**Background**

Screening and genomics laboratories prepare assays in 96-well plates around the clock. They need a benchtop liquid handling workstation with a 96-channel pipetting head for whole plates and eight independent probes for single wells and tubes. It also moves plates between places. It is a premium product: reliability counts for more than price. About 200 are built a year.

**Goals**

- Both tools work at the same time at different places on the deck.
- 96-channel head: 5 to 200 µl a channel at 9 mm pitch, within 5% at 5 µl. It picks up a full rack of disposable tips, which need about 5 N each, and drops them without help.
- Eight probes: up to 800 µl each, each to its own depth, spacing 9 to 18 mm, sensing the liquid's surface. They are reused and rinsed on the deck.
- Carry a filled plate of 0.5 kg, up to 45 mm high, over other plates.
- Hold at least 12 plates within the 96-channel head's reach, besides reagent reservoirs and tip waste. Mix a filled plate at 1,500 rpm.
- Move either tool 800 mm along the deck within 2 s.

**Constraints**

- Plates have the ANSI/SLAS footprint, 127.76 by 85.48 mm.
- Everything, with its leads, stands on a bench 1,800 mm wide and 900 mm deep, under a shelf 1,050 mm above it. The bench carries 200 kg.
- Supply: 100 to 240 V from a 10 A outlet; compressed air at 4 to 7 bar through 6 mm tube.
- The front stays open for loading. A hand that enters there must stop all powered motion, and the run must then continue from where it stood.
- Electrical safety to IEC 61010-1.
- The user rearranges the deck without a workshop.

---

### What sizes the machine

Three loads matter:

- **Tip loading:** 96 × 5 N = 480 N, upward on the head.
- **Emergency stop:** a bridge and pod of about 21 kg (estimated) at full speed.
- **Carrying:** a 0.5 kg plate, held by friction.

The bench sets the envelope, and the open front puts the structure at the rear.

### Two tools over one deck

| Choice | Alternative | Why it loses |
|---|---|---|
| Two bridges on shared rear rails | One bridge with both tools | The tools could not work in different columns at once |
| Front legs on plain rollers | Pure cantilever | With rails 170 mm apart and the pod up to 532 mm in front, an error at the blocks grows about threefold |
| | Second profile rail in front | It must lie parallel to the rear pair over 1.4 m; rollers float |
| Syringe pumps in the base | Pumps on the probe pod | Eight pumps add 7.9 kg to a pod of about 5 kg |
| Air ram for tips | Pod's own lift drive | 480 N less 98 N of pod weight is 382 N, above the drive's continuous 300 N |

An aluminium box beam, 110 by 231 mm, stands on two towers. Its height comes from the rails and two belts. With 363 N at the middle of a 1,140 mm span it sags about 0.005 mm. Beam and deck weigh 38 kg; in steel they would weigh 111 kg and break the bench limit.

Each bridge travels 896 mm when the other is parked. The deck has 36 positions, each with a dowel hole and a thread for a thumb screw, so stands move by hand. The tip loader and the shaker take up four of them.

### Moving and stopping a bridge

A 24-tooth, 5 mm pulley moves 120 mm a turn. At 600 mm/s it needs 300 rpm; 150 N there is 90 W, so a 100 W servo with a 10:1 gearhead suits. 150 N on 21 kg gives 7 m/s², so 800 mm takes about 1.4 s.

The peak of 330 N stops the bridge in about 11 mm, before rotor inertia is counted. The belt is tensioned to 330 N a run so that it stays taut. At rest its 660 N act 27.5 mm from the gearhead, giving 67 MPa of bending in the 14 mm shaft; the peak force with the bridge close to the motor raises this to about 970 N and 99 MPa. The gearhead is ordered for 1,000 N there, which a belt set 5% too tight already exceeds (693 + 311 = 1,004 N); a higher rating must be ordered.

A stop puts an estimated 31 N m sideways into each side plate's root: 17 MPa in the 10 by 109 mm section, before holes. Three M4 screws in the plate's edge would each see about 2.1 kN. Two gussets with screws 30 mm out bring this to about 520 N a gusset.

### Ninety-six plungers that must not bind

A 3 mm plunger with 33 mm of stroke displaces 233 µl. Each passes an O-ring of 1 mm cord in a 0.8 mm gap. Ninety-six bores never align perfectly, so the plungers float in 3.5 mm holes. A 2 mm sponge mat, squeezed by 0.6 mm, holds their heads on the plate without end play while new. Its 3.5 N a plunger is only twice the seal's drag; what remains once the sponge has taken a set must be tested, and a spring element replace it if too little.

At 5 µl, 5% is 0.035 mm of stroke. A 2 mm ball screw with a 1,000-line encoder resolves 0.0005 mm. A further 17 mm of stroke pushes a stripper plate past both bands of the mandrels, so the same motor drops the tips.

### Pressing tips on

A 50 mm cylinder at 2.75 bar gives 540 N, less seal friction and the lifted weight; the regulator must be set by the force measured at the rack. The lift's brake holds 0.3 N m × 2 × 2π / 5 mm = 754 N. At the ram's 540 N the small lift belt sees about 34 N, to be confirmed with its maker.

The ram acts 156 mm in front of the rails: 84 N m, against about 50 N m from the weights. The front rollers therefore unload, and the rear blocks take the rest: 34 N m / 170 mm = 200 N a rail, against more than 10 kN a block in the catalogue. Locking rods between loader and head would avoid this; I leave them out for simplicity.

### Eight probes at 9 mm

A 16 mm motor does not fit a 9 mm pitch. Each probe therefore hangs on a 7 mm square rack, and the motors sit four high, 23 mm apart, on both sides of the row. At the 10 mm pinion radius, the brake holds 5 mN m × 21 / 10 mm = 10.5 N, against about 1.3 N of rack and probe.

The guides slide on four splines. Their bushings are 17.5 mm long, so neighbouring guides use opposite splines; those sharing one stand at least 18 mm apart.

Scissor links space the guides from 9 to 20 mm. Driven from one end, their play would add up over seven gaps. One screw with 1.5 mm left-hand and 2 mm right-hand leads places both end guides about the fixed fourth, which has three gaps on one side and four on the other.

The stainless probe sits in an acetal holder, which insulates it as a level electrode.

### Gripping a plate

Two motors press with 30 N. With an assumed friction of 0.5 on two faces that holds 30 N; a 0.5 kg plate in a full stop needs about 9 N. The pads pass between the nest's corner guides.

### Materials and processes at 200 a year

| Pieces | Material | Process and what it asks |
|---|---|---|
| Sills, towers, beam, fascia, curtain housing | Aluminium 6063-T6 | Extruded, sawn, drilled in jigs; constant section. The beam's rail seat is faced |
| Deck, bridge side and carriage plates, pod spine, base and roof, nests, head block | Aluminium 6061-T6 | Milled or routed; rounded inner corners, few set-ups |
| Beam cover, apron, panels, chutes | Aluminium 5052-H32 | Laser-cut, bent where needed |
| Hoods, end and pod covers | ABS | Pressure-formed and routed; 1.2 to 2.5° draft. Injection tools would not pay |
| Plungers | Stainless 304 | Cold-headed and ground; 19,200 a year |
| Mandrels | Stainless 303 | Turned |
| Racks, pinions | Steel C45, brass C360 | Toothed bar, hobbed |
| Probes | Stainless 316 | Drawn tube |
| Probe holders, finger sliders | Acetal | Milled |
| Wash trough | Polypropylene | Milled |

Rails, ball screws, motors, pumps, shaker, cylinder, light curtain and power supplies are bought.

### Lines that move, power that stops

The left bridge's flat cable rolls in a trough on the beam. The right bridge's eight tubes and cable share an arched conduit.

The curtain or stop button opens a safety relay. The motors brake at once; 0.15 s later two contactors in series cut the drive supplies. A separate 24 V supply keeps controllers and encoders alive, so positions are not lost. Earth studs bond the tower, its connector plate and its side panel.

### Building and servicing

1. Join sills and cross bars; fit pumps and towers.
2. Fit the beam with rails, motors and belts, clamping the belt ends while its front is open.
3. Fit deck and stations, then the bridges from the front.
4. Lower in the pods; lay lines; fit covers.

The head is held by eight screws reached from below. The beam cover has open notches and draws off rearward with the lines in place.

### Check against the brief

| Target | Result | Verdict |
|---|---|---|
| Both tools at once | Bridge centres at least 256 mm apart | Met |
| 200 µl; 5% at 5 µl | 233 µl; resolution suffices | Volume met; accuracy to be tested |
| Tips on and off | 540 N ram; 17 mm strip stroke | To be tested |
| Probes 800 µl, 9 to 18 mm | 1,000 µl, 9 to 20 mm | Met |
| Own depth; level sensing; rinsing | Eight drives, electrodes and cleaning wells | Depth met; sensing and rinsing to be tested |
| Carry 0.5 kg, 45 mm high | 70 mm clear over 45 mm plates on the stands | Clearance met; grip to be tested |
| 12 plates | 15 nests, plus loader and shaker | Met |
| Mix at 1,500 rpm | 1,800 rpm; 25 N jaws against 18 N, but they grip only the plate's foot | Speed met; hold on tall plates to be tested |
| 800 mm in 2 s | About 1.4 s at 600 mm/s, 2 s at about 420 mm/s | Open until the measured stop shows what speed the curtain allows |
| Bench and shelf | 1,523 mm wide, about 1,580 with the left-hand leads, which leaves 220 for the right-hand plugs; 811 deep; about 925 high when parked, but about 1,100 in mid-travel, where the ends of the 0.8 m conduit come within 196 mm of each other | Width and depth met without the supply and waste bottles and before the curtain moves forward; height missed |
| 200 kg | About 160 kg, estimated | To be weighed with the guard panels and full bottles |
| 10 A outlet | 940 W / 100 V = 9.4 A | To be tested; little margin, and power factor is not counted: above 10 A the controller's current limits must come down |
| Air from 4 bar | Ram needs 2.75 bar | Met |
| Stop and resume | Relay and separate logic supply | To be tested |
| IEC 61010-1 | Earthing and double cut-off provided, but a hand can reach moving bridges | Missed for moving parts; the rest to be tested |
| Rearranging by hand | Dowel and thumb screw; the shaker comes off by hand but fits one place only; the tip loader is screwed down from below | Met for the stands; missed for the shaker and the tip loader |
| Reliable around the clock | No life worked out for seals, belts, moving cables and tubes | Not shown; needs the buyer's runs a day, then life sums and endurance tests |

**Weak spots**

- The probes fully cover only 10 of the 15 plate nests, and reach only the inner edge of the reservoir column. Whether this suffices is still to be asked of the buyer; if not, the reservoirs must move to the free column beside it, and the gripper bring plates within reach.
- The bridges run directly behind the light field, so a hand may touch one that is still braking. The curtain must move forward by the distance a hand covers during the whole stop, which has to be measured, and the bridges must run slower: a hand at 2 m/s crosses the 900 − 811 = 89 mm of bench left in 45 ms, and braking alone takes 2 × 11 mm / 600 mm/s = 37 ms.
- The ends and rear have no guard; fixed panels must close them. The risk assessment must confirm both changes.
- Long tubes between pumps and probes may cost accuracy at small volumes. The smallest probe volume and its permitted error must be agreed, then measured.
- The conduit's arch rises above the shelf's level in mid-travel. The right bridge's lines need a lower route that stays under the shelf; the tubes may grow longer.
- The user cannot rearrange the tip loader and the shaker. Both need bases that fit the stands' dowel holes and thumb screws, and may then cover more positions.
- The supply and waste bottles have no place on the bench. They need a drip tray within the free 1,800 − 1,580 = 220 mm, placed so that the stop button and the mains plug stay within reach.

The model that follows has none of these changes yet, and cannot be released without them.

design.py (build123d, millimetres) builds the pieces and their assembly, and ends with product, the parts list, where each made piece names the folder of its shop programs. Its other words: bodies: what moves as one, the first standing still; joins: how the copies of a body hold; joints: a tree, each at 0 in the pose drawn; stops: copies that meet at the end of a range; loops: pins that close a linkage; couples: gears, screws, belts and cables; followers: pushed along until they touch; springs: their two ends; cables: drawn only; order: each copy with the way it comes from, and how far; show: about six seconds of the product at work; yearly: how many are made in a year; spec: the ratings, loads, sizes and flows of such a product; drives: what moves each axis; tools: tool points with their payload. Part 1 of 6:

FILE: design.py
"""Liquid handler with two bridges: a 96-channel pod on the left, eight probes on the right.

x runs from the front to the rear, y along the width to the left, z up from the bench. Each unit
(frame, bridge, pod, positioner) has its own datum, and its plates are dimensioned from that datum.
"""

import functools
import itertools
import math
from collections import defaultdict
from typing import NamedTuple

from build123d import *


class Room(NamedTuple):
    """A block's extent: (from, to) along each axis."""

    x: tuple
    y: tuple
    z: tuple


def both(half, middle=0):
    return (middle - half, middle + half)


def size(span):
    return span[1] - span[0]


def mid(span):
    return (span[0] + span[1]) / 2


def sided(span, side):
    return tuple(sorted(side * v for v in span))


def row(count, pitch, middle=0):
    return tuple(middle + (k - (count - 1) / 2) * pitch for k in range(count))


# ---------------------------------------------------------------- standard parts
LEFT, RIGHT = 1, -1
PITCH = {2: 0.4, 2.5: 0.45, 3: 0.5, 4: 0.7, 5: 0.8, 6: 1, 8: 1.25}
CLEARANCE = {2: 2.4, 2.5: 2.9, 3: 3.4, 4: 4.5, 5: 5.5, 6: 6.6, 8: 8.4}
COUNTERBORE = {2: 4.5, 2.5: 5, 3: 6, 4: 8, 5: 9.5, 6: 11, 8: 14.5}
CAP_HEAD = {2: 3.8, 2.5: 4.5, 3: 5.5, 4: 7, 5: 8.5, 6: 10, 8: 13}
SCREW_LENGTHS = (4, 5, 6, 8, 10, 12, 16, 20, 25, 30, 35, 40, 45, 50, 55, 60, 65, 70, 75)
SCREW_STANDARD = {"Cap": "ISO4762", "Button": "ISO7380", "Flush": "ISO10642", "Set": "ISO4026"}
LEAD_IN, PIN_HOLE = 0.3, 4  # reamed holes up to this size end in the drill's point


class Guide(NamedTuple):
    """A profile rail and its block, to the catalogue."""

    width: float
    height: float
    pitch: float
    screw: float
    sunk: float
    block: tuple  # length, width, height over the rail's seat, gap under it
    holes: tuple  # along, across, thread, depth


X_GUIDE = Guide(20, 17.5, 60, 5, 8.5, (77.5, 44, 30, 4.6), (36, 32, 5, 6))
Y_GUIDE = Guide(15, 10, 40, 3, 4.5, (58.8, 32, 16, 4), (25, 25, 3, 4))
Z_GUIDE = Guide(12, 8, 25, 3, 4.5, (45.4, 27, 13, 3), (20, 20, 3, 3.5))
LIFT_GUIDE = Guide(9, 6.5, 20, 3, 3.5, (39.9, 20, 10, 2), (16, 15, 3, 3))


class Wheel(NamedTuple):
    """A flanged timing pulley: its teeth start at z = 1, its hub follows them."""

    teeth: int
    pitch: float
    width: float
    bore: float
    hub: tuple  # diameter, length
    key: tuple = ()  # DIN 6885: square, length, depth in the shaft, depth in the hub

    @property
    def r(self):
        return round(self.teeth * self.pitch / math.tau - 0.12 * self.pitch, 2)

    @property
    def length(self):
        return self.width + 2 + self.hub[1]

    @property
    def per_mm(self):
        """Degrees for each mm of belt."""
        return 360 / self.teeth / self.pitch


X_WHEEL = Wheel(24, 5, 17, 14, (30, 7), (5, 22, 3, 2.3))
X_IDLER_WHEEL = X_WHEEL._replace(bore=10)
Y_WHEEL = Wheel(24, 3, 10, 6, (18, 7), (2, 16, 1.2, 1))
Z_WHEEL = Wheel(40, 2, 7, 6, (16, 6))
Z_PINION = Wheel(20, 2, 7, 5, (16, 6))
X_BELT, Y_BELT, Z_BELT = (15, 2), (9, 1.5), (6, 1)  # width, thickness of the back
X_TOOTH, Y_TOOTH = (3, 0.6), (1.9, 0.3)  # a clamp's groove for an HTD 5M and 3M tooth: diameter, centre over the back
BEARING_PROUD = 0.3  # a pair of bearings stands this far out of its seat, so that the retainer clamps it
BOARD = (104, 76, 1.6)
BOARD_HOLES = (96, 68)
BOARD_SPACER = 5
MAIN_PLUGS = {"power": (-45, 0), "bus left": (46, 20), "bus right": (46, 0), "bus pumps": (46, -20), "bus deck": (24, 31), "lamp": (0, 31), "valve": (-26, -32), "safety": (-2, -32),
              "host": (22, -32)}
SERVO_PLUGS = {"power": (-45, 14), "onward": (-45, -4), "bus": (47, 12), "bus onward": (47, -8), "motor 1": (-26, 31), "motor 2": (-2, 31),
               "encoder 1": (-22, -33), "encoder 2": (2, -33), "brake": (26, -33)}
PROBE_PLUGS = {"power": (45, 2), "level": (-24, 33), "limit 1": (0, 33), "limit 2": (12, 33), **{f"motor {k}": (x, -29) for k, x in enumerate(row(5, 18), 1)}}
SENSOR_SCREWS, SENSOR_BEAM = 18, 7

# ---------------------------------------------------------------- base and deck
SILL_Y = both(732)
SILL_Z = (4, 32)
SILL_STEP = (546, 590)
SILL_BOSS = (692, 712)
SILL_WINDOW = ((593, 616), (8, 28))
END_PLATE = 3
FRONT_SILL = Room((62, 122), both(735), (32, 54))
FRONT_RISER = 108
TRACK = Room((76, 100), both(710), (54, 57))
CROSS_Y = row(3, 430)
CROSS_BAR = Room((FRONT_SILL.x[1], SILL_STEP[0]), both(8), (35, 70))
DECK = Room((114, 586), both(735), (70, 80))
DECK_NOTCH = ((185, 462), 14)
CURTAIN = Room((2, 50), both(754), (18, 106))
CURTAIN_CAP = 6
CURTAIN_WINDOW = Room((15, 43), both(753.5), (103, 106))
CURTAIN_BAR = Room((20, 42), both(700), (40, 100))
CURTAIN_SCREW_Y, CURTAIN_SUNK, CURTAIN_SLIDE = row(4, 400), 4.4, 2  # the first screw places the bar; the others may lie so far off, each way
CURTAIN_PORTS = ((36, 25), (10.5, 80))
CURTAIN_FOOT = Room((20, 48), both(14), (0, CURTAIN.z[0]))
CURTAIN_GROOVE = ((22, 26), (33, 68), 1.5)  # x, z, depth
CURTAIN_POST_Y, CURTAIN_SPIGOT = row(4, 240), (10, 12)  # diameter of its hole in the sill, length

# ---------------------------------------------------------------- towers
TOWER = Room((590, 762), (570, 735), (SILL_Z[1], 451))
TOWER_WALL, TOWER_LIP = 4, 6
TOWER_MOUTH = (630, 736)
TOWER_PORTS = ((601, 751), (581, 680))
TOWER_HEAD = Room((590, 770), (570, 696), (TOWER.z[1], 459))
PANEL = Room((602.5, 762), (TOWER.y[1], 737), (32.5, TOWER.z[1]))
PANEL_SCREWS = (*((619, z) for z in row(6, 68.5, 256)), *((747, z) for z in row(3, 150, 204)))
PANEL_WINDOW = {RIGHT: ((641, 715), (86, 231)), LEFT: ((643, 717), (95, 220))}
SOCKET_PLATE = Room((606, 756), (726, TOWER.y[1] - TOWER_LIP), (70, 250))
INLET_AT, BUTTON_AT, BREAKER_AT = (685, 124), (686, 170), (692, 202)
PORTS_AT = {RIGHT: [(650, z) for z in row(3, 35, 172)], LEFT: [(707, z) for z in row(2, 40, 150)]}
AIR_IN_AT, AIR_OUT_AT = (703, 202), ((668, 143), (668, 110))
WIRE_WAY = (708, 611, 30)  # x, y, diameter
CROSS_WAY_Z, CROSS_WAY_D = 60, 20  # the harness between the towers
EARTH_AT = {"inlet": (640, 46), "bond": (640, 76), "plate": (725, 85), "panel": (700, 290)}  # x and z of the earth studs
EARTH_LUG = (0.8, 14, 4)  # thickness, reach, barrel
UNIT_AT = {"48 V": (712, 336), "24 V": (644, 336), "fuses": (680, 214), "logic": (635, 148), "relay": (675, 145), "contactor 1": (712, 166), "contactor 2": (712, 90),
           "filter": (705, 300), "regulator": (650, 300)}  # x and z on the towers' inner walls
CURTAIN_WAY, CURTAIN_WAY_D = (-715, 43), 8  # y and z of the curtain's lead

# ---------------------------------------------------------------- rear beam
BEAM = Room((660, 770), both(704), (TOWER_HEAD.z[1], 690))
BEAM_WALLS = (10, 4, 8, 6)  # front, rear, bottom, top
BEAM_PORTS = ((676, 760), (473, 678))
BEAM_END = Room((600, 800), (BEAM.y[1], 710), (BEAM.z[0], 774))
X_RAIL_Z, X_RAIL_LENGTH = (492, 662), 1400
X_BELT_Z = {LEFT: 552, RIGHT: 602}
X_PULLEY_Y, X_PULLEY_X = 655, 633
TENSIONER, TENSIONER_SLOTS = Room((BEAM.x[0] - 6, BEAM.x[0]), both(44), both(12)), both(32)  # a screw on each side of the idler holds the plate flat
BOARD_X, SERVO_BOARD_Y, MAIN_BOARD_Y = 718, 400, -230
TERMINAL_AT = {LEFT: (700, 290), RIGHT: (715, -110)}  # where a bridge's moving cable is plugged in
SHUNT_AT, LAMP_LEAD_Y = (736, 100), -650  # the lamp's lead crosses beyond the travel of the rolling cable
TROUGH, TROUGH_FOOT, TROUGH_WALL = Room((655, 679), (-470, 260), (699, 715)), 9, 2
BEAM_SCREWS = ((688, 738), (583, 689.5))  # x and y, either side of an X motor
RIB_Y, RIB_THICK, RIB_SCREW_Z, RIB_GRIP = row(3, 540), 10, (500, BEAM_PORTS[1][1]), 12
COVER = Room((590, 806), both(697.5), (456, 783))
COVER_SHEET, COVER_BEND = 1.5, 28
FASCIA = Room((580, COVER.x[0]), COVER.y, (708, COVER.z[1]))
LAMP_Z = (712, 728)
APRON = Room((584, 700), both(569), (BEAM.z[0] - 1.5, 485))
END_COVER = Room((578, 813), (698, 752), (452, 786))
END_COVER_WALL, END_COVER_DRAFT = 2.5, 2.5
END_COVER_SCOOP = (602, 702, 4)  # to x, from z, depth
END_COVER_SLOT = ((585.5, 590), (716, 765), 2.2)  # x, z, radius
END_COVER_BOSSES = ((787, 490), (787, 735), (640, 735))
CONDUIT_AT, CONDUIT_D = (754, -120), 20
GLAND_PLATE = Room((COVER.x[0] + 0.3, 770), (-156, -104), (COVER.z[1] - COVER_SHEET, COVER.z[1] + COVER_SHEET))  # it stays on when the cover comes off
GLAND_RIB_Y, ROOF_SCREW_X = -146, (620, 750)
TUBE_SLOT_X = (778, 796)

# ---------------------------------------------------------------- pump bank
PUMP_Y = row(8, 45, -60)
PUMP = Room((634, 744), both(22), (120, 365))
PUMP_PANEL = Room((632, 700), both(195, mid((PUMP_Y[0], PUMP_Y[-1]))), (SILL_Z[1], 400))
PUMP_CHEEK = Room((PUMP.x[0], PUMP_PANEL.x[1]), both(4), (PUMP_PANEL.z[0] + 2, PUMP_PANEL.z[1] - 2))
CHEEK_INSET = 3  # from the panel's edge
VALVE_Z, SYRINGE_X, SYRINGE_STROKE = 347, 617, 60
SYRINGE_Z, PLUNGER_ARM_Z = (258, 334), (232, 244)
MANIFOLD, MANIFOLD_AT = (40, 13), (668, mid(PUMP_PANEL.y))  # diameter, height

# ---------------------------------------------------------------- positioners
ROW_X = (168, 270, 372, 496)
COLUMN_Y = row(9, 157)  # the probes reach the inner end of the first column: it takes one-well reagent reservoirs, the wash pump and their purge chute
TAKEN = ((0, 2, 3, 4, 5, 6, 7), (0, 2, 3, 4, 5, 6, 7), (0, 2, 3, 4, 6, 7), (0,))
CHUTE_STAND, TIP_WASTE_STAND, WASH_STAND, WASH_PUMP_STAND = (3, 0), (2, 4), (1, 6), (1, 0)  # row and column
STAND = Room(both(46), both(77), (0, 8))
LEG_AT, LEG_D, TEACH_D = (41, 68), 8, 9
NEST = Room(both(49), both(75), (128, 138))
NEST_POCKET, NEST_GUIDE = (86.1, 128.4), (16, 7)  # ANSI/SLAS microplate, 85.48 x 127.76; guide length and height
THUMB_AT, STAND_PIN_AT = (27, -69), (-27, 69)
DRAIN_AT, DRAIN_LENGTH = (40, 9), 10  # y and z of the wash trough's outlet
WASH_WELL, WASH_STEP = (5, 16), (-18, 24)  # a cleaning well's diameter and depth; their step: to y, up to z
CHUTE_Z, LOW_CHUTE_TOP, SHEET = (NEST.z[0] - 6, 273), 215, 1.5
CHUTE_PLAY = 0.4  # between each flank of a chute and the waste ring: room for the bends and the paint
TIP_BIN = Room(both(45), both(60.5), (STAND.z[1], 118))
LOADER = Room((443, 583), (180, 495), (DECK.z[1], 158))
LOADER_TOP, LOADER_AT, LOADER_STROKE = 8, (504, 275), 20
LOADER_SEAM = (4, 1)  # width and depth of the upright groove in its end
HOSE_WAY = (LOADER.x[1] - 25, LOADER.z[0] + 40)  # x and z of the air tube and the valve's lead
VALVE_BOX = Room(LOADER.x, (385, LOADER.y[1]), (LOADER.z[1] + LOADER_TOP, 194))
VALVE_X, VALVE_WINDOW = 517, (478, 562)
SHAKER_AT, SHAKER_THROW = (506, 574), 1
SHAKER = Room(both(33), both(70), (111, 170))
SHAKER_BASE = Room((464, 566), (498, 732), (DECK.z[1], 88))
SHAKER_THUMB_AT, SHAKER_PIN_AT = (474, 718), (556, 510)
SHAKER_TABLE_Z, SHAKER_CRANKS = (171, 175), ((0, 0), (-16, 52), (16, -55))  # the first crank is the motor's
JAW_TONGUE, JAW_FINGER = (30, 12, 2), 4  # length, width, thickness; the finger's thickness
JAW_OPEN, JAW_STROKE = 1, 2.5  # a jaw stands so far back from the nest's wall, and closes past the smallest plate
JAW_AT = ((0, NEST_POCKET[0] / 2 + JAW_OPEN), (90, NEST_POCKET[1] / 2 + JAW_OPEN))  # bearing and distance of each jaw's face
SHAKER_FLOOR = 6

# ---------------------------------------------------------------- bridges
BRIDGE_Y = 576
SIDE = Room((52, 618), (110, 120), (515, 624))
SIDE_NOSE, ARCH_R, ARCH_X, ARCH_END = 55, 45, 63, 460
TRIM = 11
LEG = Room((52, 72), both(12), (84, 560))
LEG_Y = SIDE.y[1] - 12
FOOT_BAR = Room(LEG.x, both(SIDE.y[1]), (58, LEG.z[0]))
ROLLER_Y, ROLLER_Z, ROLLER_GAP = 80, TRACK.z[1] + 11, 6
ROLLER_SEAT, ROLLER_THROW = (14, 12), 1.5  # diameter and depth of the eccentric that sets a roller down on the track
BROW = Room((46, LEG.x[0]), both(SIDE.y[0]), (504, 562))
CARRIAGE = Room((SIDE.x[1], BEAM.x[0] - X_GUIDE.block[2]), both(SIDE.y[1]), (469, 696))
X_BLOCK_Y, BUFFER, BUFFER_D = 75, 8, 16
GUSSET, GUSSET_Z, GUSSET_SCREW = (38, 14, 15), (525, 560), 30  # leg, thickness, width at its tips; levels; its screws from the corner
BRIDGE_TERMINAL_AT = (5, 655)  # y and z on the carriage plate
X_CLAMP, X_SLIT = Room((CARRIAGE.x[1], 652), both(25), both(10)), X_PULLEY_X + 1.5
X_TRAVEL = 2 * (BRIDGE_Y - CARRIAGE.y[1] - BUFFER)
Y_RAIL_X, Y_RAIL_Z = (74, 594), 540
Y_BELT_Z, Y_PULLEY_X, Y_IDLER_X, Y_PULLEY_Y = 594, 598, 88, 109
Y_THROW = 1  # the idler's eccentric, which tensions the belt
Y_BRACKET = Room((580, CARRIAGE.x[0]), (80, 88), both(20, Y_BELT_Z))
Y_RUN_Z = Y_BELT_Z + Y_WHEEL.r + Y_BELT[1] / 2  # the upper run is clamped, where a key reaches it from above
DOG = Room(both(15), (94, 107), (572, 590))
Y_CLAMP = Room(DOG.x, DOG.y, (598, 616))
Y_SLIT, DOG_SHIFT, STOP_BUSH, STOP_BUSH_D, Y_SENSOR_X = DOG.y[0] + 3, 5, 10, 16, 497
HOOD_WALL, DRAFT, HOOD_REAR, HOOD_LOW = 3, 1.2, 576, 500
HOOD_FRONT, HOOD_SIDE = (42.5, 570), (123.2, 626)  # outer face at that height
HOOD_TOP = {LEFT: 631, RIGHT: 681}
HOOD_HEM = {LEFT: 612, RIGHT: 549}
HOOD_MOUTH = {LEFT: (66, 88), RIGHT: (90, 100)}  # from x, half width
RACK_NOTCH = (60, 12)  # from x, half width: the raised racks run on into the right hood's hump
HOOD_SCREWS = {LEFT: ((177, 566), 618), RIGHT: ((186, 566), 556)}
HOOD_NOSE, HUMP_Z = 62, (722, 742)
HOOD_PAD = 1.5
TUBE_RAIL = Room((139, HOOD_REAR), (-68, -42), (668, 746))
RAIL_LIP = (191, 724, 735)  # its deep front: to x, down to z; the rest: down to z
SPAR = Room((TUBE_RAIL.x[0], CARRIAGE.x[0]), (TUBE_RAIL.y[1], -30), (TUBE_RAIL.z[0], 696))
TUBE_X, TUBE_Y = row(8, 34, 362), -55
CONDUIT_BLOCK = Room((540, HOOD_REAR), (-88, TUBE_RAIL.y[1] - 2), (728, 743))
FITTING_AT = (558, -68)
RAIL_FOOT = Room((586, CARRIAGE.x[0]), (SPAR.y[1], -6), SPAR.z)

# ---------------------------------------------------------------- multichannel pod
POD_X, POD_RANGE = 412, (128, 508)
ARM = Room((-52, 60), (86, SIDE.y[0] - Y_GUIDE.block[2]), (517, 624))
Y_BLOCK_X = {LEFT: (-22, 38), RIGHT: (-26, 36)}
Z_PLATE = Room((ARM.x[1], 68), both(ARM.y[1]), ARM.z)
Z_PLATE_NOTCH = (-58, 598)  # to y, from z: the pod's cord passes here
Z_RANGE, PLUG_AT = (-85, 115), (-20, 722)
PLUG_SEAT, PLUG_MATED, PLUG_TAIL = 42, 28, (23.5, -30, 7.5)  # the socket is sunk into the spine and the cord leaves sideways, clear of the fascia
PLUG_HOOD, PLUG_EAR, JACK_POST = (40, 15), 6, 6
DA15_CUTOUT, DA15_SCREWS = (29, 11.4), 33.3  # D-sub shell size A, IEC 60807-3
DA15_SHELL = ((-12.3, 4, 2), (-11, -4, 2), (11, -4, 2), (12.3, 4, 2))
CORD_GRIP_AT, CORD_GRIP = (-42, 682), 18  # y and z of the clamp that holds the pod's loop, and how far it holds it out
CORD_LANE = -76
POD_HALF, POD_SEAM, POD_WALL = 59, 21, 2.5
POD_TOP, SHOULDER_Z, HEAD_SEAM, BAND_Z, POD_BOTTOM = 743, 483, 438, 349, 306
COLUMN_HALF, SHOULDER_HALF = 76, 84
POD_SLOT = ((-3, POD_SEAM + 9), (530, 684))
SEAM_SCREW_X, SEAM_SCREW_Z = 15, (704, 430)  # in the flanks of the pod's and of the head's cover
SEAM_TAB = (13, 3, 12)  # reach to each side of the seam, thickness, height
SPINE = Room((39, 47), both(65), (390, 730))
SPINE_LIP = (57, POD_HALF - POD_WALL, 714)  # from y, to x, the top lip from z
FRONT_PLATE = Room((-SPINE_LIP[1], -52.5), both(60), (398, 726))
POD_BASE = Room((FRONT_PLATE.x[1], SPINE.x[0]), both(66), (462, 480))
POD_ROOF = Room(POD_BASE.x, POD_BASE.y, (716, 722))
POD_SIDE = Room((-46, 37), (POD_BASE.y[1], 69), (464, POD_ROOF.z[1] + 3))
SHELF = Room(POD_BASE.x, (-40, 18), (572, 586))
Z_RAIL_Y, Z_RAIL_Z, Z_BLOCK_Z = (-40, 18), (408, 708), (547, 599)
Z_SCREW_AT, Z_MOTOR_AT = (18, 46), (-27.6, 46)  # 45.6 apart for a belt of 152
Z_MOTOR_SLIDE = (-1, 3)  # the motor moves so far in its slots, to tension and to slacken the belt
TONGUE_Z, TONGUE_HALF, TONGUE_FOOT = (607, 619), 7, (51, 565)  # the foot: from x, down to z
TONGUE_SCREW_Z = (572, 592, mid(TONGUE_Z))
D_RANGE, D_ROD_X = (-17, 33), 24  # below 0 the plungers push the stripper past both bands of the mandrels
DRIVE_RIB = POD_BASE.z[0] - D_RANGE[1]
CROSS_HEAD = Room(both(32), both(14), (516, 526))
D_POST_X, D_MOUNT_Z = 21, (622, 626)
LIMIT_SENSOR, LIMIT_GAP, LIMIT_THREAD = (5, 25), 0.8, 8  # diameter, length; air gap at the hard stop; tapped length of its through hole
Z_LIMIT_AT, D_LIMIT_AT, LIMIT_LEAD_AT = (5, 31), (-15, 9), (-16, 22)  # the Z sensor's lead comes back up through the base
POD_BOARDS, SHELF_NOTCH = (("Probe board", -1, 538), ("Servo board", -5, 656)), ((-11, 14), -27)  # x and z; room for the power plug: x, to y
WELLS, WELL_PITCH = (8, 12), 9  # ANSI/SLAS 96-well plate
BLOCK = Room(both(37.5), both(63), (311, 371))
STRIPPER_Z, SEAL_Z, PLUNGER_Z, KEEPER_Z, DRIVE_Z = (307, 311), (371, 377), (394, 400), (400, 405), (405, 417)
PILLAR_AT, PLUNGER_SCREW_AT, HEAD_PIN_AT, PUSH_Y = (31, 58), (15, 58), (8, 58), 57.5
MOVING_TAB = PILLAR_AT[0] - 8  # half width of the moving plates between the pillars
PILLAR_SPIGOT = (7, 2)  # diameter of its seat, length
MANDREL_TIP = 289
PLUNGER_D, PLUNGER_HEAD, PLUNGER_TIP, SPRING_Z = 3, (4.6, 1.5), 334.5, (330, 375)  # 33 mm of stroke give 233 microlitres
MAT, MAT_SQUEEZE = (69, 105, 2), 0.6  # the sponge over the plungers' heads: 3.5 N on each, twice its seal's drag
MAT_SEAT = PLUNGER_Z[1] + PLUNGER_HEAD[1] + MAT[2] - MAT_SQUEEZE
SPRING = {"wire": 0.8, "outer": 7.4, "active_coils": 20, "free_length": 52, "fitted_length": size(SPRING_Z)}
GRIP_FRAME = Room(both(55), both(78), (384, SPINE.z[0]))
MAST = Room((FRONT_PLATE.x[1] + LIFT_GUIDE.block[2], -38.5), both(11, -27), (GRIP_FRAME.z[1], 563))
LIFT_STROKE, GRIP_STROKE = 70, 10
GRIP_Y, GRIP_ROD_Z, GRIP_SCREW_Z, GRIP_NUT_X = 72, 372, 359, 30
SLIDER = Room((22, 51.5), both(6.5), (346, 383))
FINGER_BUSHING = (5, 10, 29)  # LM5LUU
FINGER_THICK, FINGER_TIP = 3, 294
PAD_Y, PAD_WIDTH = 36, 16  # the pads pass between a nest's corner guides
NUT_BLOCK = (9, 22, 22, 14)  # along the screw, wide, high, height of the screw
LIFT_X, GRIP_LEAD_AT = MAST.x[1] + NUT_BLOCK[3], (-8, 52)

# ---------------------------------------------------------------- eight-probe pod
PROBES_X, PROBES_RANGE = 257, (135, 493)
ROLLING_LANE, CHEEK_GRIP_X = 113, 42  # the boards' flat cables roll on top of the side plates, and are clamped on the cheeks
SPAN, PROBES, FIXED_GUIDE = (9, 20), 8, 3
GUIDE_X = row(PROBES, SPAN[0])
GUIDE = Room(both(SPAN[0] / 2), both(43), (490, 634))
GUIDE_WINDOW, GUIDE_WEB = ((-24.5, 24.5), (514, 610)), 3
GUIDE_SHAFTS = ((14, 618), (-14, 502))  # a guide rides on these two; its neighbours, turned round, on the two opposite
SPAN_SHAFTS = (*GUIDE_SHAFTS, *((-y, z) for y, z in GUIDE_SHAFTS))
SPAN_SHAFT_D, SPAN_BUSHING, SPAN_RECESS = 5, (10, 17.5), 4.5
SPAN_ROOM = (GUIDE_X[FIXED_GUIDE] - FIXED_GUIDE * SPAN[1] - SPAN[0] / 2, GUIDE_X[FIXED_GUIDE] + (PROBES - 1 - FIXED_GUIDE) * SPAN[1] + SPAN[0] / 2)
SPAN_STROKE = (PROBES - 1 - FIXED_GUIDE) * size(SPAN)
SPAN_END, SPAN_MOTOR_Y, CHEEK_TOP = 6, 24, 638
SPAN_LEADS = (-1.5, 2)  # the screw moves the first guide three gaps while it moves the last one four
SPAN_MOUNT = (6, 3.5, 18.5, 0.5)  # wall, foot, half width, relief underneath
RACK_SIDE, RACK_Z, RACK_TEETH_Z, PROBE_RANGE = 7, (316, 664), (345, 642), (-30, 170)
MODULE, PINION_TEETH, BACKLASH = 0.8, 25, 0.08
PINION_Y = RACK_SIDE / 2 - MODULE + MODULE * PINION_TEETH / 2
PINION_FACE, PINION_HUB = (0, 4), (9, 9.5)  # teeth along z; the hub's diameter and end
RACK_WAY, SPAN_SCREW_Z = RACK_SIDE + 0.08, GUIDE.z[1] + NUT_BLOCK[3]
PINION_Z = row(4, 23, mid(GUIDE_WINDOW[1]))
LINK_HALF, LINK_THICK, LINK_Y, LINK_PIN = 12, 2, -22, 2.5
HOLDER, HOLDER_TOE = Room(both(4.3), (-16, 6.5), (292, RACK_Z[0])), 10
PROBE_Y, PROBE_LENGTH, TUBE_BEND_Z = -9, 60, 317.5
PROBE_SPIGOT = (1.8, 6)  # diameter, length: the PTFE tube of 1.5 bore is stretched over it
PROBE_TUBE = (2.5, 1)  # outside, bore
CONTACT, SENSE_Y = (4, 5), TUBE_Y - 7  # the level sensing contact's length and reach, and where its lead rises
LEAD_SLOT = ((60, 72), (522, 602))  # the probe motors' leads come back in here
TUBE_GUIDE, GUIDE_HOLE_X = Room((0, 102), (-ARM.y[1], -48), (494, ARM.z[0])), row(PROBES, 9, 41)


# ================================================================ features
X, Y, Z = Vector(1, 0, 0), Vector(0, 1, 0), Vector(0, 0, 1)
CUT, KEEP = Mode.SUBTRACT, Mode.INTERSECT
ON_BASE = (Align.CENTER, Align.CENTER, Align.MIN)


def outline(*corners):
    """A sketch from corners (u, v) or (u, v, radius)."""
    points, ends, edges = [Vector(c[0], c[1]) for c in corners], [], []
    for k, corner in enumerate(corners):
        p, r = points[k], corner[2] if len(corner) > 2 else 0
        a, b = (points[k - 1] - p).normalized(), (points[(k + 1) % len(points)] - p).normalized()
        half = math.radians(a.get_angle(b)) / 2
        ends.append((p + a * (r / math.tan(half)), p + (a + b).normalized() * (r / math.sin(half) - r), p + b * (r / math.tan(half))) if r else (p, None, p))
    for (start, middle, end), (onward, _, _) in zip(ends, ends[1:] + ends[:1]):
        if middle is not None:
            edges.append(Edge.make_three_point_arc(start, middle, end))
        if (onward - end).length > 1e-6:
            edges.append(Edge.make_line(end, onward))
    return Face(Wire(edges))


def oblong(u, v, r=0):
    return [(u[0], v[0], r), (u[1], v[0], r), (u[1], v[1], r), (u[0], v[1], r)]


def mirrored(*corners):
    """A symmetric outline from its half on +u."""
    return [*corners, *((-c[0], *c[1:]) for c in reversed(corners))]


def across(along, at):
    """The sketch plane across an axis: (y, z) for "X", (x, z) for "Y", (x, y) for "Z"."""
    return {"X": Plane.YZ.offset(at), "Y": Plane.XZ.offset(-at), "Z": Plane.XY.offset(at)}[along]


def prism(along, corners, span, mode=Mode.ADD):
    extrude(across(along, span[0]) * outline(*corners), amount=size(span), dir={"X": X, "Y": Y, "Z": Z}[along], mode=mode)


def slab(x, y, z, r=0, along="Z", mode=Mode.ADD):
    """A block, its edges along one axis rounded."""
    u, v, span = {"X": (y, z, x), "Y": (x, z, y), "Z": (x, y, z)}[along]
    prism(along, oblong(u, v, r), span, mode)


def rod(d, at, way, length, mode=Mode.ADD):
    add(Solid.make_cylinder(d / 2, length, Plane(at, z_dir=way)), mode=mode)


def disc(d, z, at=(0, 0), mode=Mode.ADD):
    rod(d, (*at, z[0]), Z, size(z), mode)


def turned(*profile, mode=Mode.ADD):
    """Revolves corners (radius, z) about z."""
    revolve(Plane.XZ * outline(*profile), Axis.Z, mode=mode)


def bar(d, z, chamfer=LEAD_IN):
    turned((0, z[0]), (d / 2 - chamfer, z[0]), (d / 2, z[0] + chamfer), (d / 2, z[1] - chamfer), (d / 2 - chamfer, z[1]), (0, z[1]))


def hexagon(flats, z):
    prism("Z", [(flats / math.sqrt(3) * math.cos(k * math.pi / 3), flats / math.sqrt(3) * math.sin(k * math.pi / 3)) for k in range(6)], z)


def folded(along, path, thick, span):
    """A sheet along a path of corners on its outside; the path turns left at each bend. A corner may name its outer radius."""
    points = [Vector(c[0], c[1]) for c in path]
    normals = [Z.cross((b - a).normalized()) for a, b in zip(points, points[1:])]
    shifts = [normals[0], *((a + b) / (1 + a.dot(b)) for a, b in zip(normals, normals[1:])), normals[-1]]
    radii = [0, *(c[2] if len(c) > 2 else 2 * thick for c in path[1:-1]), 0]
    inside = [(*tuple(p + s * thick)[:2], r and r - thick) for p, s, r in zip(points, shifts, radii)]
    prism(along, [*((p.X, p.Y, r) for p, r in zip(points, radii)), *inside[::-1]], span)
    FOLDS[BUILDING[-1]] = (along, [(p.X, p.Y, r) for p, r in zip(points, radii)], thick)


def extruded(along, corners, span, *voids):
    """A length of an extruded section."""
    prism(along, corners, span)
    for void in voids:
        prism(along, void, span, CUT)


def grid(xs, ys, zs):
    return [Vector(p) for p in itertools.product(*(v if isinstance(v, (tuple, list)) else (v,) for v in (xs, ys, zs)))]


def facing(at, way, x_dir=None):
    """The place that stands a piece's z along way."""
    return Plane(at, x_dir=x_dir or (X if abs(Vector(way).X) < 0.5 else Y), z_dir=way).location


# ================================================================ holes
class Hole(NamedTuple):
    """A hole from its mouth inward. kind: drill (through), blind, flat (counterbore), sink, ream, tap (blind) or thread (through)."""

    kind: str
    d: float
    at: tuple
    way: tuple
    depth: float
    pitch: float = 0

    def cutter(self):
        r, deep, point = self.d / 2, self.depth, math.tan(math.radians(20))
        core, pilot = r - self.pitch / 2, deep + 1.7 * self.pitch
        profile = {
            "blind": [(r, 0), (r, deep), (0, deep + r * point)],
            "sink": [(r, -0.5), (r, 0), (0, r)],
            "tap": [(r, 0), (r, deep), (core, deep), (core, pilot), (0, pilot + core * point)],
            "ream": [(r + lead_in(self.d), 0), (r, lead_in(self.d)), (r, deep), (0, deep + r * point * (self.d <= PIN_HOLE))],
        }.get(self.kind, [(r, 0), (r, deep), (0, deep)])
        shape = Solid.revolve(Plane.XZ * outline((0, profile[0][1]), *profile), 360, Axis.Z)
        return shape.moved(facing(self.at, self.way))


def lead_in(d):
    return LEAD_IN if d < 10 else 0.5


def holes(kind, d, spots, way, depth, pitch=0):
    return [Hole(kind, d, tuple(Vector(p)), tuple(way), depth, pitch) for p in spots]


# ================================================================ the bill of materials
PIECES, MAKERS, FOLDS, BLANKS, BUILDING = {}, {}, {}, {}, []
HOLES, PLACES, BODIES, JOINS = defaultdict(dict), defaultdict(list), defaultdict(list), []

PLATE, PROFILE, SHEET_ALLOY = "aluminium 6061-T6", "aluminium 6063-T6", "aluminium 5052-H32"
STAINLESS, STAINLESS_BAR, ACETAL = "stainless steel 304", "stainless steel 303", "acetal (POM)"
GREY, GREY_ABS, BLACK, BRIGHT = "#cfcfca paint", "#cfcfca plastic", "#17181c paint", "aluminium"
BLACK_ANODISED, BLACK_PLASTIC, STEEL = "#17181c anodised", "black plastic", "steel"


def listed(name, entry):
    def register(build):
        @functools.cache
        def make():
            BUILDING.append(name)
            shape = build()
            BLANKS.setdefault(BUILDING.pop(), (shape, []))
            return shape

        PIECES[name], MAKERS[name] = entry, make
        return make

    return register


def made(name, material, finish, **more):
    return listed(name, {"folder": name.lower().replace(" ", "_"), "material": material, "finish": finish, **more})


def bought(name, sold_as, finish, grams, **more):
    return listed(name, {"bought": sold_as, "finish": finish, "grams": grams, **more})


def standard(name, sold_as, **more):
    return listed(name, {"bought": sold_as, **more})


def male(d, length, pitch=None, start=0):
    return {"threads": [{"male": True, "d": d, "pitch": pitch or PITCH[d], "from": [0, 0, -start], "to": [0, 0, -length]}]}


def drill(part, *own):
    """A piece's last feature: its own holes, and those that the assembly's screws and pins need in it."""
    name = BUILDING[-1]
    wanted = [*itertools.chain(*own), *HOLES[name].values()]
    BLANKS[name] = (part.part, wanted)
    for kinds in (("drill", "blind", "tap", "thread"), ("ream",), ("flat",), ("sink",)):
        if cutters := [hole.cutter() for hole in wanted if hole.kind in kinds]:
            add(cutters, mode=CUT, clean=False)


class Copy(NamedTuple):
    name: str
    piece: str
    place: Location
    body: str


class Bench:
    """A unit that is put together by itself: its datum, its body, and the steps that build it."""

    def __init__(self, name, datum=Pos(), body="frame"):
        self.name, self.datum, self.body, self.steps = name, datum, body, []

    def turn(self, way):
        return [round(v, 4) + 0 for v in (self.datum * Pos(way)).position - self.datum.position]

    def put(self, piece, place=Pos(), way=Z, travel=40, body=None, too=False, **how):
        """Adds one copy; too: in the same step as the one before."""
        PLACES[piece].append(self.datum * place)
        copy = Copy(f"{piece}-{len(PLACES[piece])}", piece, self.datum * place, body or self.body)
        BODIES[copy.body].append(copy.name)
        if too:
            self.steps[-1]["put"].append(copy.name)
        else:
            self.steps.append({"put": [copy.name], **(how or {"from": self.turn(way), "travel": travel})})
        return copy

    def puts(self, piece, places, **how):
        return [self.put(piece, place, too=k > 0, **how) for k, place in enumerate(places)]

    def take(self, unit, way=Z, travel=60, **how):
        self.steps += [{"group": unit.name, "steps": unit.steps}, {"put": ["@" + unit.name], **(how or {"from": self.turn(way), "travel": travel})}]

    def hole(self, copy, kind, d, at, way, depth, pitch=0):
        into = copy.place.inverse() * self.datum
        mouth = (into * Pos(at)).position
        inward = (into * Pos(Vector(at) + way)).position - mouth
        if kind in ("tap", "thread") and "bought" in PIECES[copy.piece]:
            kind = "thread"
        found = Hole(kind, d, tuple(round(v, 3) + 0 for v in mouth), tuple(round(v, 4) + 0 for v in inward), round(depth, 3), pitch)
        key = found[:4]
        if key not in HOLES[copy.piece] or HOLES[copy.piece][key].depth < found.depth:
            HOLES[copy.piece][key] = found

    def tap(self, copy, d, at, way, bite, wall=None, pitch=None):
        pitch = pitch or PITCH[d]
        extra = 0.5 if "bought" in PIECES[copy.piece] else 1.5 * pitch
        self.hole(copy, "thread" if wall else "tap", d, at, -way, wall or bite + extra, pitch)

    def screw(self, d, spots, way, through, into, grip, head="Cap", sunk=0, wall=None, bite=None, then=()):
        """Screws at spots on the tapped piece's face, their heads toward way. grip: what they clamp; sunk: the counterbore over it;
        then: the further moves out of a closed room. In metal that moves, screws are set with thread locker."""
        length = max(v for v in SCREW_LENGTHS if v - grip <= (bite or (wall + 1 if wall else 2 * d)) + 1e-6)
        piece = screw_piece(head, d, length)
        through = through if isinstance(through, list) else [through]
        clear = round(length + sunk + 1, 1)
        step = {"path": [self.turn(move) for move in (way * clear, *then)]} if then else {"from": self.turn(way), "travel": clear}
        last = self.steps[-1] if self.steps else {}
        joins_last = step.items() <= last.items() and last["put"][0].startswith(piece + "-")
        copies = []
        for k, spot in enumerate(spots):
            seat = Vector(spot) + way * grip
            copies.append(self.put(piece, facing(seat, way), way, clear, into.body, k > 0 or joins_last, **(step if then else {})))
            for copy in through:
                self.hole(copy, "drill", CLEARANCE[d], seat + way * sunk, -way, grip + sunk)
            if head == "Flush":
                self.hole(through[0], "sink", 2.24 * d + 2 * sunk, seat + way * sunk, -way, 0)
            elif sunk:
                self.hole(through[0], "flat", COUNTERBORE[d], seat + way * sunk, -way, sunk)
            self.tap(into, d, spot, way, length - grip, wall)
        return copies

    def stud(self, piece, spots, way, into, wall=None, through=None, grip=0):
        """Pieces that screw in by a thread of their own."""
        thread = PIECES[piece]["threads"][0]
        length = -thread["to"][2]
        for spot in spots:
            self.tap(into, thread["d"], spot, way, length - grip, wall, thread["pitch"])
            if through:
                self.hole(through, "drill", CLEARANCE[thread["d"]], Vector(spot) + way * grip, -way, grip)
        return self.puts(piece, [facing(Vector(p) + way * grip, way) for p in spots], way=way, travel=length + 1, body=into.body)

    def grub(self, d, length, tip, way, into, wall, across=0):
        """A set screw whose tip bears on a shaft or a belt; it is set with thread locker. across: a bore too fine for the tap to run out in."""
        self.hole(into, "tap" if across else "thread", d, Vector(tip) + way * wall, -way, wall + across + 1, PITCH[d])
        return self.put(screw_piece("Set", d, length), facing(Vector(tip) + way * length, way), way, wall + 1, into.body)

    def dowel(self, spots, way, tight, wall=None):
        """Pins of 4 x 10, pressed 6 deep into a piece."""
        for pin, spot in zip(self.puts("Dowel", [facing(Vector(p) - way * 6, way) for p in spots], way=way, travel=12, body=tight.body), spots):
            self.hole(tight, "ream", 3.97, spot, -way, wall or 6.5)
            join(pin, tight, "press")

    def slip(self, spots, way, loose, wall=None):
        """The holes by which a piece goes over dowels."""
        for spot in spots:
            self.hole(loose, "ream", 4.05, spot, way, wall or 5)


def join(a, b, how):
    JOINS.append([a.name, b.name, how])


def screw_piece(head, d, length):
    name = f"{head} screw M{d:g}x{length}"
    PIECES.setdefault(name, {"bought": f"{SCREW_STANDARD[head]} M{d:g}x{length}", "finish": "stainless steel"})
    return name


@functools.cache
def make_screw(head, d, length):
    r, tip = d / 2, 0.12 * d
    shank = [(0, -length), (r - tip, -length), (r, tip - length)]
    top, profile = {
        "Cap": (d, [(r, 0), (CAP_HEAD[d] / 2, 0), (CAP_HEAD[d] / 2, 0.9 * d), (CAP_HEAD[d] / 2 - 0.08 * d, d)]),
        "Button": (0.55 * d, [(r, 0), (0.95 * d, 0), (0.95 * d, 0.08 * d), (0.75 * d, 0.36 * d), (0.42 * d, 0.55 * d)]),
        "Flush": (0, [(r, -0.62 * d), (1.12 * d, 0)]),
        "Set": (0, [(r, 0)]),
    }[head]
    with BuildPart() as p:
        turned(*shank, *profile, (0, top))
        with BuildSketch(Plane.XY.offset(top)):
            RegularPolygon((0.4 if head == "Cap" else 0.28) * d, 6, major_radius=False)
        extrude(amount=-0.4 * d, mode=CUT)
    return p.part


# ================================================================ formed covers
def lean(run):
    return run * math.tan(math.radians(DRAFT))


def cushion(profiles, wedge, along, edge, inset):
    """A side profile (several give a crown) between two drafted flanks, its edges rounded; inset: by a wall."""
    wires = [outline(*corners).outer_wire() for corners in profiles]
    wires = [w.offset_2d(-inset) if inset else w for w in wires]
    if len(wires) == 1:
        core = Solid.extrude(across("Y", -140) * Face(wires[0]), Y * 280)
    else:
        core = Solid.make_loft([across("Y", y) * w for y, w in zip(row(len(wires), 280 / (len(wires) - 1)), wires)])
    (a, half_a), (b, half_b) = [(at, half - inset) for at, half in wedge]
    flanks = [(half_a, a), (half_b, b), (-half_b, b), (-half_a, a)]
    block = Solid.extrude(across("X", -500) * outline(*flanks), X * 1500) if along == "Z" else Solid.extrude(outline(*((v, u) for u, v in flanks)), Z * 900)
    body = (core & block).solid()
    sides = body.faces().filter_by(GeomType.PLANE).sort_by(Axis.Y)
    return body.fillet(edge - inset, [*sides[0].edges(), *sides[-1].edges()])


def hood_front(z):
    return HOOD_FRONT[0] + lean(z - HOOD_FRONT[1])


@functools.cache
def hood_body(side, inset=0):
    top, low, rear = HOOD_TOP[side], HOOD_LOW - 60, HOOD_REAR + 60
    hidden = [(hood_front(low), low, 20), (rear, low, 20), (rear, top, 20)]
    if side == LEFT:
        profiles = [[*hidden, (hood_front(top), top, HOOD_NOSE)]]
    else:
        edge = HUMP_Z[0] - 5
        profiles = [[*hidden, (118, top, 42), (86, z, 20), (hood_front(z), z, 22)] for z in (edge, HUMP_Z[1], edge)]
    wedge = [(z, HOOD_SIDE[0] - lean(z - HOOD_SIDE[1])) for z in (400, 800)]
    return cushion(profiles, wedge, "Z", 7 if side == LEFT else 9, inset)


def hood_hem(side):
    """What is routed off a hood's flanks."""
    band = hood_front(HOOD_LOW) + 18
    return [(band, HOOD_LOW - 80), (HOOD_REAR + 80, HOOD_LOW - 80), (HOOD_REAR + 80, HOOD_HEM[side]), (band, HOOD_HEM[side], ARCH_R)]


def hood_mouth(side):
    start, half = HOOD_MOUTH[side]
    front, wide = RACK_NOTCH
    notch = [(start, wide, 4), (front, wide, 10), (front, -wide, 10), (start, -wide, 4)] if side == RIGHT else []
    return [*oblong((start, HOOD_REAR + 80), both(half), 8), *notch]


def hood(side):
    with BuildPart() as p:
        add(hood_body(side))
        add(hood_body(side, HOOD_WALL), mode=CUT)
        slab((0, HOOD_REAR), both(140), (HOOD_LOW, 800), mode=KEEP)
        prism("Y", hood_hem(side), both(140), CUT)
        prism("Z", hood_mouth(side), (HOOD_FRONT[1], 800), CUT)
        drill(p)
    return p.part


@made("Left hood", "ABS", GREY_ABS)
def make_left_hood():
    return hood(LEFT)


@made("Right hood", "ABS", GREY_ABS)
def make_right_hood():
    return hood(RIGHT)


@functools.cache
def end_cover_body(side, inset=0, past=0):
    """The tray of a beam's end cover, from its rim (less past) outward."""
    (x0, x1), (y0, y1), (z0, z1) = END_COVER
    slope = math.tan(math.radians(END_COVER_DRAFT))

    def rim(y):
        k = inset + (y - y0) * slope
        return across("Y", side * y) * outline((x0 + k, z0 + k, 14 - k), (x1 - 3 - k, z0 + k, 14 - k), (x1 - k, z1 - k, 32 - k), (x0 + k, z1 - k, 16 - k)).outer_wire()

    def scoop(y):
        k = inset + (y - y1 + END_COVER_SCOOP[2]) * 0.6
        return across("Y", side * y) * outline(*oblong((x0 - 40, END_COVER_SCOOP[0] + k), (END_COVER_SCOOP[1] - k, z1 + 40), 8 + k)).outer_wire()

    body = Solid.make_loft([rim(y0 - past), rim(y1 - inset)], ruled=True)
    body = body.fillet(9 - inset, body.faces().sort_by(Axis.Y)[-1 if side > 0 else 0].edges())
    return body - Solid.make_loft([scoop(y1 - END_COVER_SCOOP[2] - inset), scoop(y1 + 1)], ruled=True)


def end_cover(side):
    inside = end_cover_body(side, END_COVER_WALL, 8).solid()
    with BuildPart() as p:
        offset(inside, END_COVER_WALL, kind=Kind.ARC)
        add(inside, mode=CUT)
        split(bisect_by=Plane((0, side * END_COVER.y[0], 0), z_dir=(0, side, 0)))
        prism("Y", oblong(*END_COVER_SLOT), sided((END_COVER.y[1] - 12, END_COVER.y[1]), side), CUT)
    return p.part


@made("Left end cover", "ABS", GREY_ABS)
def make_left_end_cover():
    return end_cover(LEFT)


@made("Right end cover", "ABS", GREY_ABS)
def make_right_end_cover():
    return end_cover(RIGHT)


@functools.cache
def pod_body(end, upper, inset=0):
    """A half of the pod's skin: end -1 is the front one. Upper: column and shoulder; lower: head cover and band."""
    face, far = end * POD_HALF, POD_SEAM - end * 70

    def lobe(half, z, corner, proud=0):
        drop = lean(abs(face - POD_SEAM))
        rise = lean(abs(far - POD_SEAM))
        profile = [(far, z[0], 12), (face + end * proud, z[0], 12), (face + end * proud, z[1] - drop, corner), (far, z[1] + rise, 12)]
        wedge = [(x, half - lean(end * (x - POD_SEAM))) for x in (-200, 200)]
        return cushion([profile], wedge, "X", 9, inset)

    if upper:
        return lobe(COLUMN_HALF, (HEAD_SEAM - 40, POD_TOP), 10) + lobe(SHOULDER_HALF, (HEAD_SEAM - 50, SHOULDER_Z), 25)
    return lobe(SHOULDER_HALF, (POD_BOTTOM - 40, HEAD_SEAM + 40), 12) + lobe(SHOULDER_HALF + 1.2, (POD_BOTTOM - 50, BAND_Z), 10, 0.8)


def pod_cover_room(end, upper):
    return Room(tuple(sorted((POD_SEAM + end * 0.3, end * 70))), both(100), (HEAD_SEAM + 0.3, 760) if upper else (POD_BOTTOM, HEAD_SEAM - 0.3))


def pod_gate():
    """The opening at the pod's rear, for the Z rails and the plug."""
    half, low, top = SPINE_LIP[0] - 0.5, Z_RAIL_Z[0] - 6, SPINE_LIP[2] - 1
    (near, far), brim = both(PLUG_HOOD[0] / 2 + 2, PLUG_AT[0]), PLUG_AT[1] + PLUG_HOOD[1] / 2 + 1
    return [(-half, low, 6), (half, low, 6), (half, top, 6), (far, top, 2), (far, brim, 5.5), (near, brim, 5.5), (near, top, 2), (-half, top, 6)]


def pod_cover(end, upper):
    with BuildPart() as p:
        add(pod_body(end, upper))
        add(pod_body(end, upper, POD_WALL), mode=CUT)
        slab(*pod_cover_room(end, upper), mode=KEEP)
        if end > 0:
            prism("X", pod_gate(), (SPINE.x[0], 80), CUT)
        elif upper:
            prism("Y", oblong(*POD_SLOT, 6), both(100), CUT)
        drill(p)
    return p.part

@made("Pod front cover", "ABS", GREY_ABS)
def make_pod_front_cover():
    return pod_cover(-1, True)


@made("Pod rear cover", "ABS", GREY_ABS)
def make_pod_rear_cover():
    return pod_cover(1, True)


@made("Head front cover", "ABS", GREY_ABS)
def make_head_front_cover():
    return pod_cover(-1, False)


@made("Head rear cover", "ABS", GREY_ABS)
def make_head_rear_cover():
    return pod_cover(1, False)


@made("Seam tab", PLATE, BRIGHT)
def make_seam_tab():
    reach, thick, high = SEAM_TAB
    with BuildPart() as p:  # bonded inside a rear cover; it follows the draft of both halves
        prism("Z", [(-reach, -thick), (reach, -thick), (reach, -lean(reach)), (0, 0), (-reach, -lean(reach))], both(high / 2))
        drill(p)
    return p.part


# ================================================================ bought parts
def rail_section(guide, play=0):
    w, h = guide.width / 2 + play, guide.height + play
    return mirrored((w, 0), (w, 0.55 * guide.height - play), (w - 0.1 * guide.width, 0.68 * guide.height), (w, 0.81 * guide.height + play), (w, h))


def rail(guide, length):
    with BuildPart() as p:
        prism("X", rail_section(guide), both(length / 2))
        drill(p)
    return p.part


def rail_block(guide):
    length, width, top, gap = guide.block
    with BuildPart() as p:
        slab(both(0.36 * length), both(width / 2), (gap, top))
        slab(both(length / 2), both(width / 2 - 0.5), (gap, top - 0.5))  # return caps and wipers
        prism("X", rail_section(guide, 0.03), both(length), CUT)
        drill(p)
    return p.part


X_RAIL_SET, Y_RAIL_SET = "profile rail HGR20 x 1400 with blocks HGH20CA", "profile rail MGN15 x 520 with blocks MGN15H"
Z_RAIL_SET, LIFT_RAIL_SET = "profile rail MGN12 x 300 with blocks MGN12H", "profile rail MGN9 x 120 with block MGN9H"
LIFT_RAIL_Z = (398, 518)


@bought("X rail", X_RAIL_SET, STEEL, 3090)
def make_x_rail():
    return rail(X_GUIDE, X_RAIL_LENGTH)


@bought("X block", X_RAIL_SET, STEEL, 300)
def make_x_block():
    return rail_block(X_GUIDE)


@bought("Y rail", Y_RAIL_SET, STEEL, 550)
def make_y_rail():
    return rail(Y_GUIDE, size(Y_RAIL_X))


@bought("Y block", Y_RAIL_SET, STEEL, 92)
def make_y_block():
    return rail_block(Y_GUIDE)


@bought("Z rail", Z_RAIL_SET, STEEL, 195)
def make_z_rail():
    return rail(Z_GUIDE, size(Z_RAIL_Z))


@bought("Z block", Z_RAIL_SET, STEEL, 54)
def make_z_block():
    return rail_block(Z_GUIDE)


@bought("Lift rail", LIFT_RAIL_SET, STEEL, 45)
def make_lift_rail():
    return rail(LIFT_GUIDE, size(LIFT_RAIL_Z))


@bought("Lift block", LIFT_RAIL_SET, STEEL, 26)
def make_lift_block():
    return rail_block(LIFT_GUIDE)


class Motor(NamedTuple):
    """A round motor, its face at z = 0 and its shaft along +z."""

    d: float
    stack: tuple  # lengths of gearhead or brake, motor, encoder
    pilot: tuple  # diameter, height
    shaft: tuple  # diameter, length
    screws: tuple  # thread, circle, count


X_MOTOR = Motor(56, (46, 70, 16), (32, 3), (X_WHEEL.bore, 36), (5, 44, 4))
Y_MOTOR = Motor(36, (36, 60, 14), (18, 2), (6, 35), (3, 28, 4))
Z_MOTOR = Motor(38, (24, 64, 14), (16, 2), (5, 21), (3, 30, 4))
D_MOTOR = Motor(36, (8, 58, 14), (14, 2), (5, 16), (3, 26, 4))
PROBE_MOTOR = Motor(16, (20, 40, 8), (6, 1), (3, 14), (2, 11, 2))
X_DRIVE = "DC servo gearmotor 48 V 100 W, planetary 10:1, keyed 14 mm shaft on bearings for 1000 N radial load at the pulley, 500-line encoder"
Y_DRIVE = "DC servo gearmotor 48 V 50 W, planetary 14:1, keyed shaft, 500-line encoder"
Z_DRIVE = "DC servo motor 48 V 60 W 0.16 Nm with power-off brake 24 V 0.3 Nm, 500-line encoder"
D_DRIVE = "DC servo motor 48 V 50 W 0.2 Nm, 1000-line encoder"
PROBE_DRIVE = "DC servo gearmotor 24 V 8 W, planetary 21:1, power-off brake 24 V 5 mNm, encoder"
SCREW_DRIVE = "lead screw DC servo 24 V 5 W, Tr5 x 2 x 104 with anti-backlash nut"
SPAN_DRIVE = "lead screw DC servo 24 V 5 W with encoder, through screw 151 long, Tr5 x 1.5 left and Tr5 x 2 right, with two anti-backlash nuts"
GRIP_DRIVE = "DC worm gear motor 24 V 1 W with encoder, left and right lead screw Tr4 x 1 and knurled nuts"


def motor_case(motor):
    r, (a, b, c) = motor.d / 2, itertools.accumulate(motor.stack)
    with BuildPart() as p:
        turned((0, -c), (r - 2, -c), (r - 1, 1 - c), (r - 1, -b), (r, -b), (r, -a - 1), (r - 0.5, -a - 0.5), (r, -a), (r, 0), (0, 0))
        disc(motor.pilot[0] - 0.04, (0, motor.pilot[1]))
        disc(motor.shaft[0] + 0.05, (-12, 5), mode=CUT)
        drill(p)
    return p.part


def key_outline(wheel, start=0):
    square, length = wheel.key[:2]
    return oblong(both(square / 2), (start, start + length), square / 2 - 0.01)


def motor_shaft(motor, flat_from, flat_to=None, wheel=None, key_from=0):
    """The flat looks to +x, the key seat to +y."""
    d, length = motor.shaft
    with BuildPart() as p:
        bar(d, (-11.95, length))
        slab((d / 2 - 0.5, d), both(d), (flat_from, flat_to or length), mode=CUT)
        if wheel:
            prism("Y", key_outline(wheel, key_from), (d / 2 - wheel.key[2], d), CUT)
    return p.part


def key(wheel):
    with BuildPart() as p:
        prism("Y", key_outline(wheel), (0, wheel.key[0]))
    return p.part


KEY_SET_BACK = 1  # from the hub's end
X_HUB_AT, Y_HUB_AT = BEAM.x[0] + BEAM_WALLS[0] - X_PULLEY_X - X_WHEEL.length, Y_PULLEY_Y - Y_WHEEL.length - Y_BRACKET.y[0]  # from the motor's face


@bought("X key", "parallel key DIN 6885 A 5 x 5 x 22", STEEL, 4)
def make_x_key():
    return key(X_WHEEL)


@bought("Y key", "parallel key DIN 6885 A 2 x 2 x 16", STEEL, 0.5)
def make_y_key():
    return key(Y_WHEEL)


@bought("X motor", X_DRIVE, BLACK, 1450)
def make_x_motor():
    return motor_case(X_MOTOR)


@bought("X motor shaft", X_DRIVE, STEEL, 55)
def make_x_motor_shaft():
    return motor_shaft(X_MOTOR, 8, None, X_WHEEL, X_HUB_AT + KEY_SET_BACK)


@bought("Y motor", Y_DRIVE, BLACK, 520)
def make_y_motor():
    return motor_case(Y_MOTOR)


@bought("Y motor shaft", Y_DRIVE, STEEL, 10)
def make_y_motor_shaft():
    return motor_shaft(Y_MOTOR, 10, 17, Y_WHEEL, Y_HUB_AT + KEY_SET_BACK)


@bought("Z motor", Z_DRIVE, BLACK, 520)
def make_z_motor():
    return motor_case(Z_MOTOR)


@bought("Z motor shaft", Z_DRIVE, STEEL, 5)
def make_z_motor_shaft():
    return motor_shaft(Z_MOTOR, 6)


@bought("D motor", D_DRIVE, BLACK, 380)
def make_d_motor():
    return motor_case(D_MOTOR)


@bought("D motor shaft", D_DRIVE, STEEL, 4)
def make_d_motor_shaft():
    return motor_shaft(D_MOTOR, 5)


@bought("Probe motor", PROBE_DRIVE, STEEL, 74)
def make_probe_motor():
    return motor_case(PROBE_MOTOR)


@bought("Probe motor shaft", PROBE_DRIVE, STEEL, 1.5)
def make_probe_motor_shaft():
    return motor_shaft(PROBE_MOTOR, 3)


SCREW_MOTOR, LEAD_SCREW = (20, 16, 36), (5, 104, 2)  # square, hole pitch, length; diameter, length, lead


def screw_motor(bore_from):
    with BuildPart() as p:
        slab(both(SCREW_MOTOR[0] / 2), both(SCREW_MOTOR[0] / 2), (-SCREW_MOTOR[2], 0), 2)
        disc(9.96, (0, 1.5))
        disc(LEAD_SCREW[0] + 0.05, (bore_from, 2), mode=CUT)
        drill(p)
    return p.part


def lead_nut():
    along, wide, high, axis = NUT_BLOCK
    with BuildPart() as p:
        prism("X", mirrored((wide / 2, 0), (wide / 2, 6), (5, 6), (5, high - 2, 3)), both(along / 2))
        rod(LEAD_SCREW[0] + 0.05, (-along, 0, axis), X, 2 * along, CUT)
        drill(p)
    return p.part


@bought("Screw motor", SCREW_DRIVE, BLACK, 70)
def make_screw_motor():
    return screw_motor(-12)


@bought("Lead screw", SCREW_DRIVE, "stainless steel", 16)
def make_lead_screw():
    with BuildPart() as p:
        bar(LEAD_SCREW[0], (-11.95, LEAD_SCREW[1]))
    return p.part


@bought("Lead nut", SCREW_DRIVE, BLACK_PLASTIC, 5)
def make_lead_nut():
    return lead_nut()


SPAN_FACE = -SCREW_MOTOR[2] / 2  # the span motor lies midway between the two nuts


@bought("Span motor", SPAN_DRIVE, BLACK, 70)
def make_span_motor():
    return screw_motor(-SCREW_MOTOR[2])


@bought("Span screw", SPAN_DRIVE, "stainless steel", 22)
def make_span_screw():
    with BuildPart() as p:
        bar(LEAD_SCREW[0], (SPAN_FACE - SPAN_ROOM[1] - 1, SPAN_FACE - SPAN_ROOM[0] + 1))
    return p.part


@bought("Span nut", SPAN_DRIVE, BLACK_PLASTIC, 5)
def make_span_nut():
    return lead_nut()


@bought("Grip motor", GRIP_DRIVE, STEEL, 22)
def make_grip_motor():
    with BuildPart() as p:
        slab(both(12), both(5), (-22, 6))
        slab(both(6), both(5), (-46, -22), 4)
        rod(4.05, (-20, 0, 0), X, 40, CUT)
        drill(p)
    return p.part


@bought("Grip screw", GRIP_DRIVE, "stainless steel", 9)
def make_grip_screw():
    with BuildPart() as p:
        bar(4, both(SLIDER.x[1] - GRIP_STROKE - 1))
    return p.part


@bought("Grip nut", GRIP_DRIVE, "brass", 2)
def make_grip_nut():
    with BuildPart() as p:
        bar(7.04, (0, 10), 0.6)
        disc(4.05, (0, 10), mode=CUT)
    return p.part


Z_BALL_SCREW, D_BALL_SCREW = "ball screw 12 x 5, ends machined, with nut", "ball screw 8 x 2, end machined, with preloaded nut"
Z_SEAT_Z, D_SEAT_Z = POD_BASE.z[0] + 14 - BEARING_PROUD, SHELF.z[1] - 12 + BEARING_PROUD
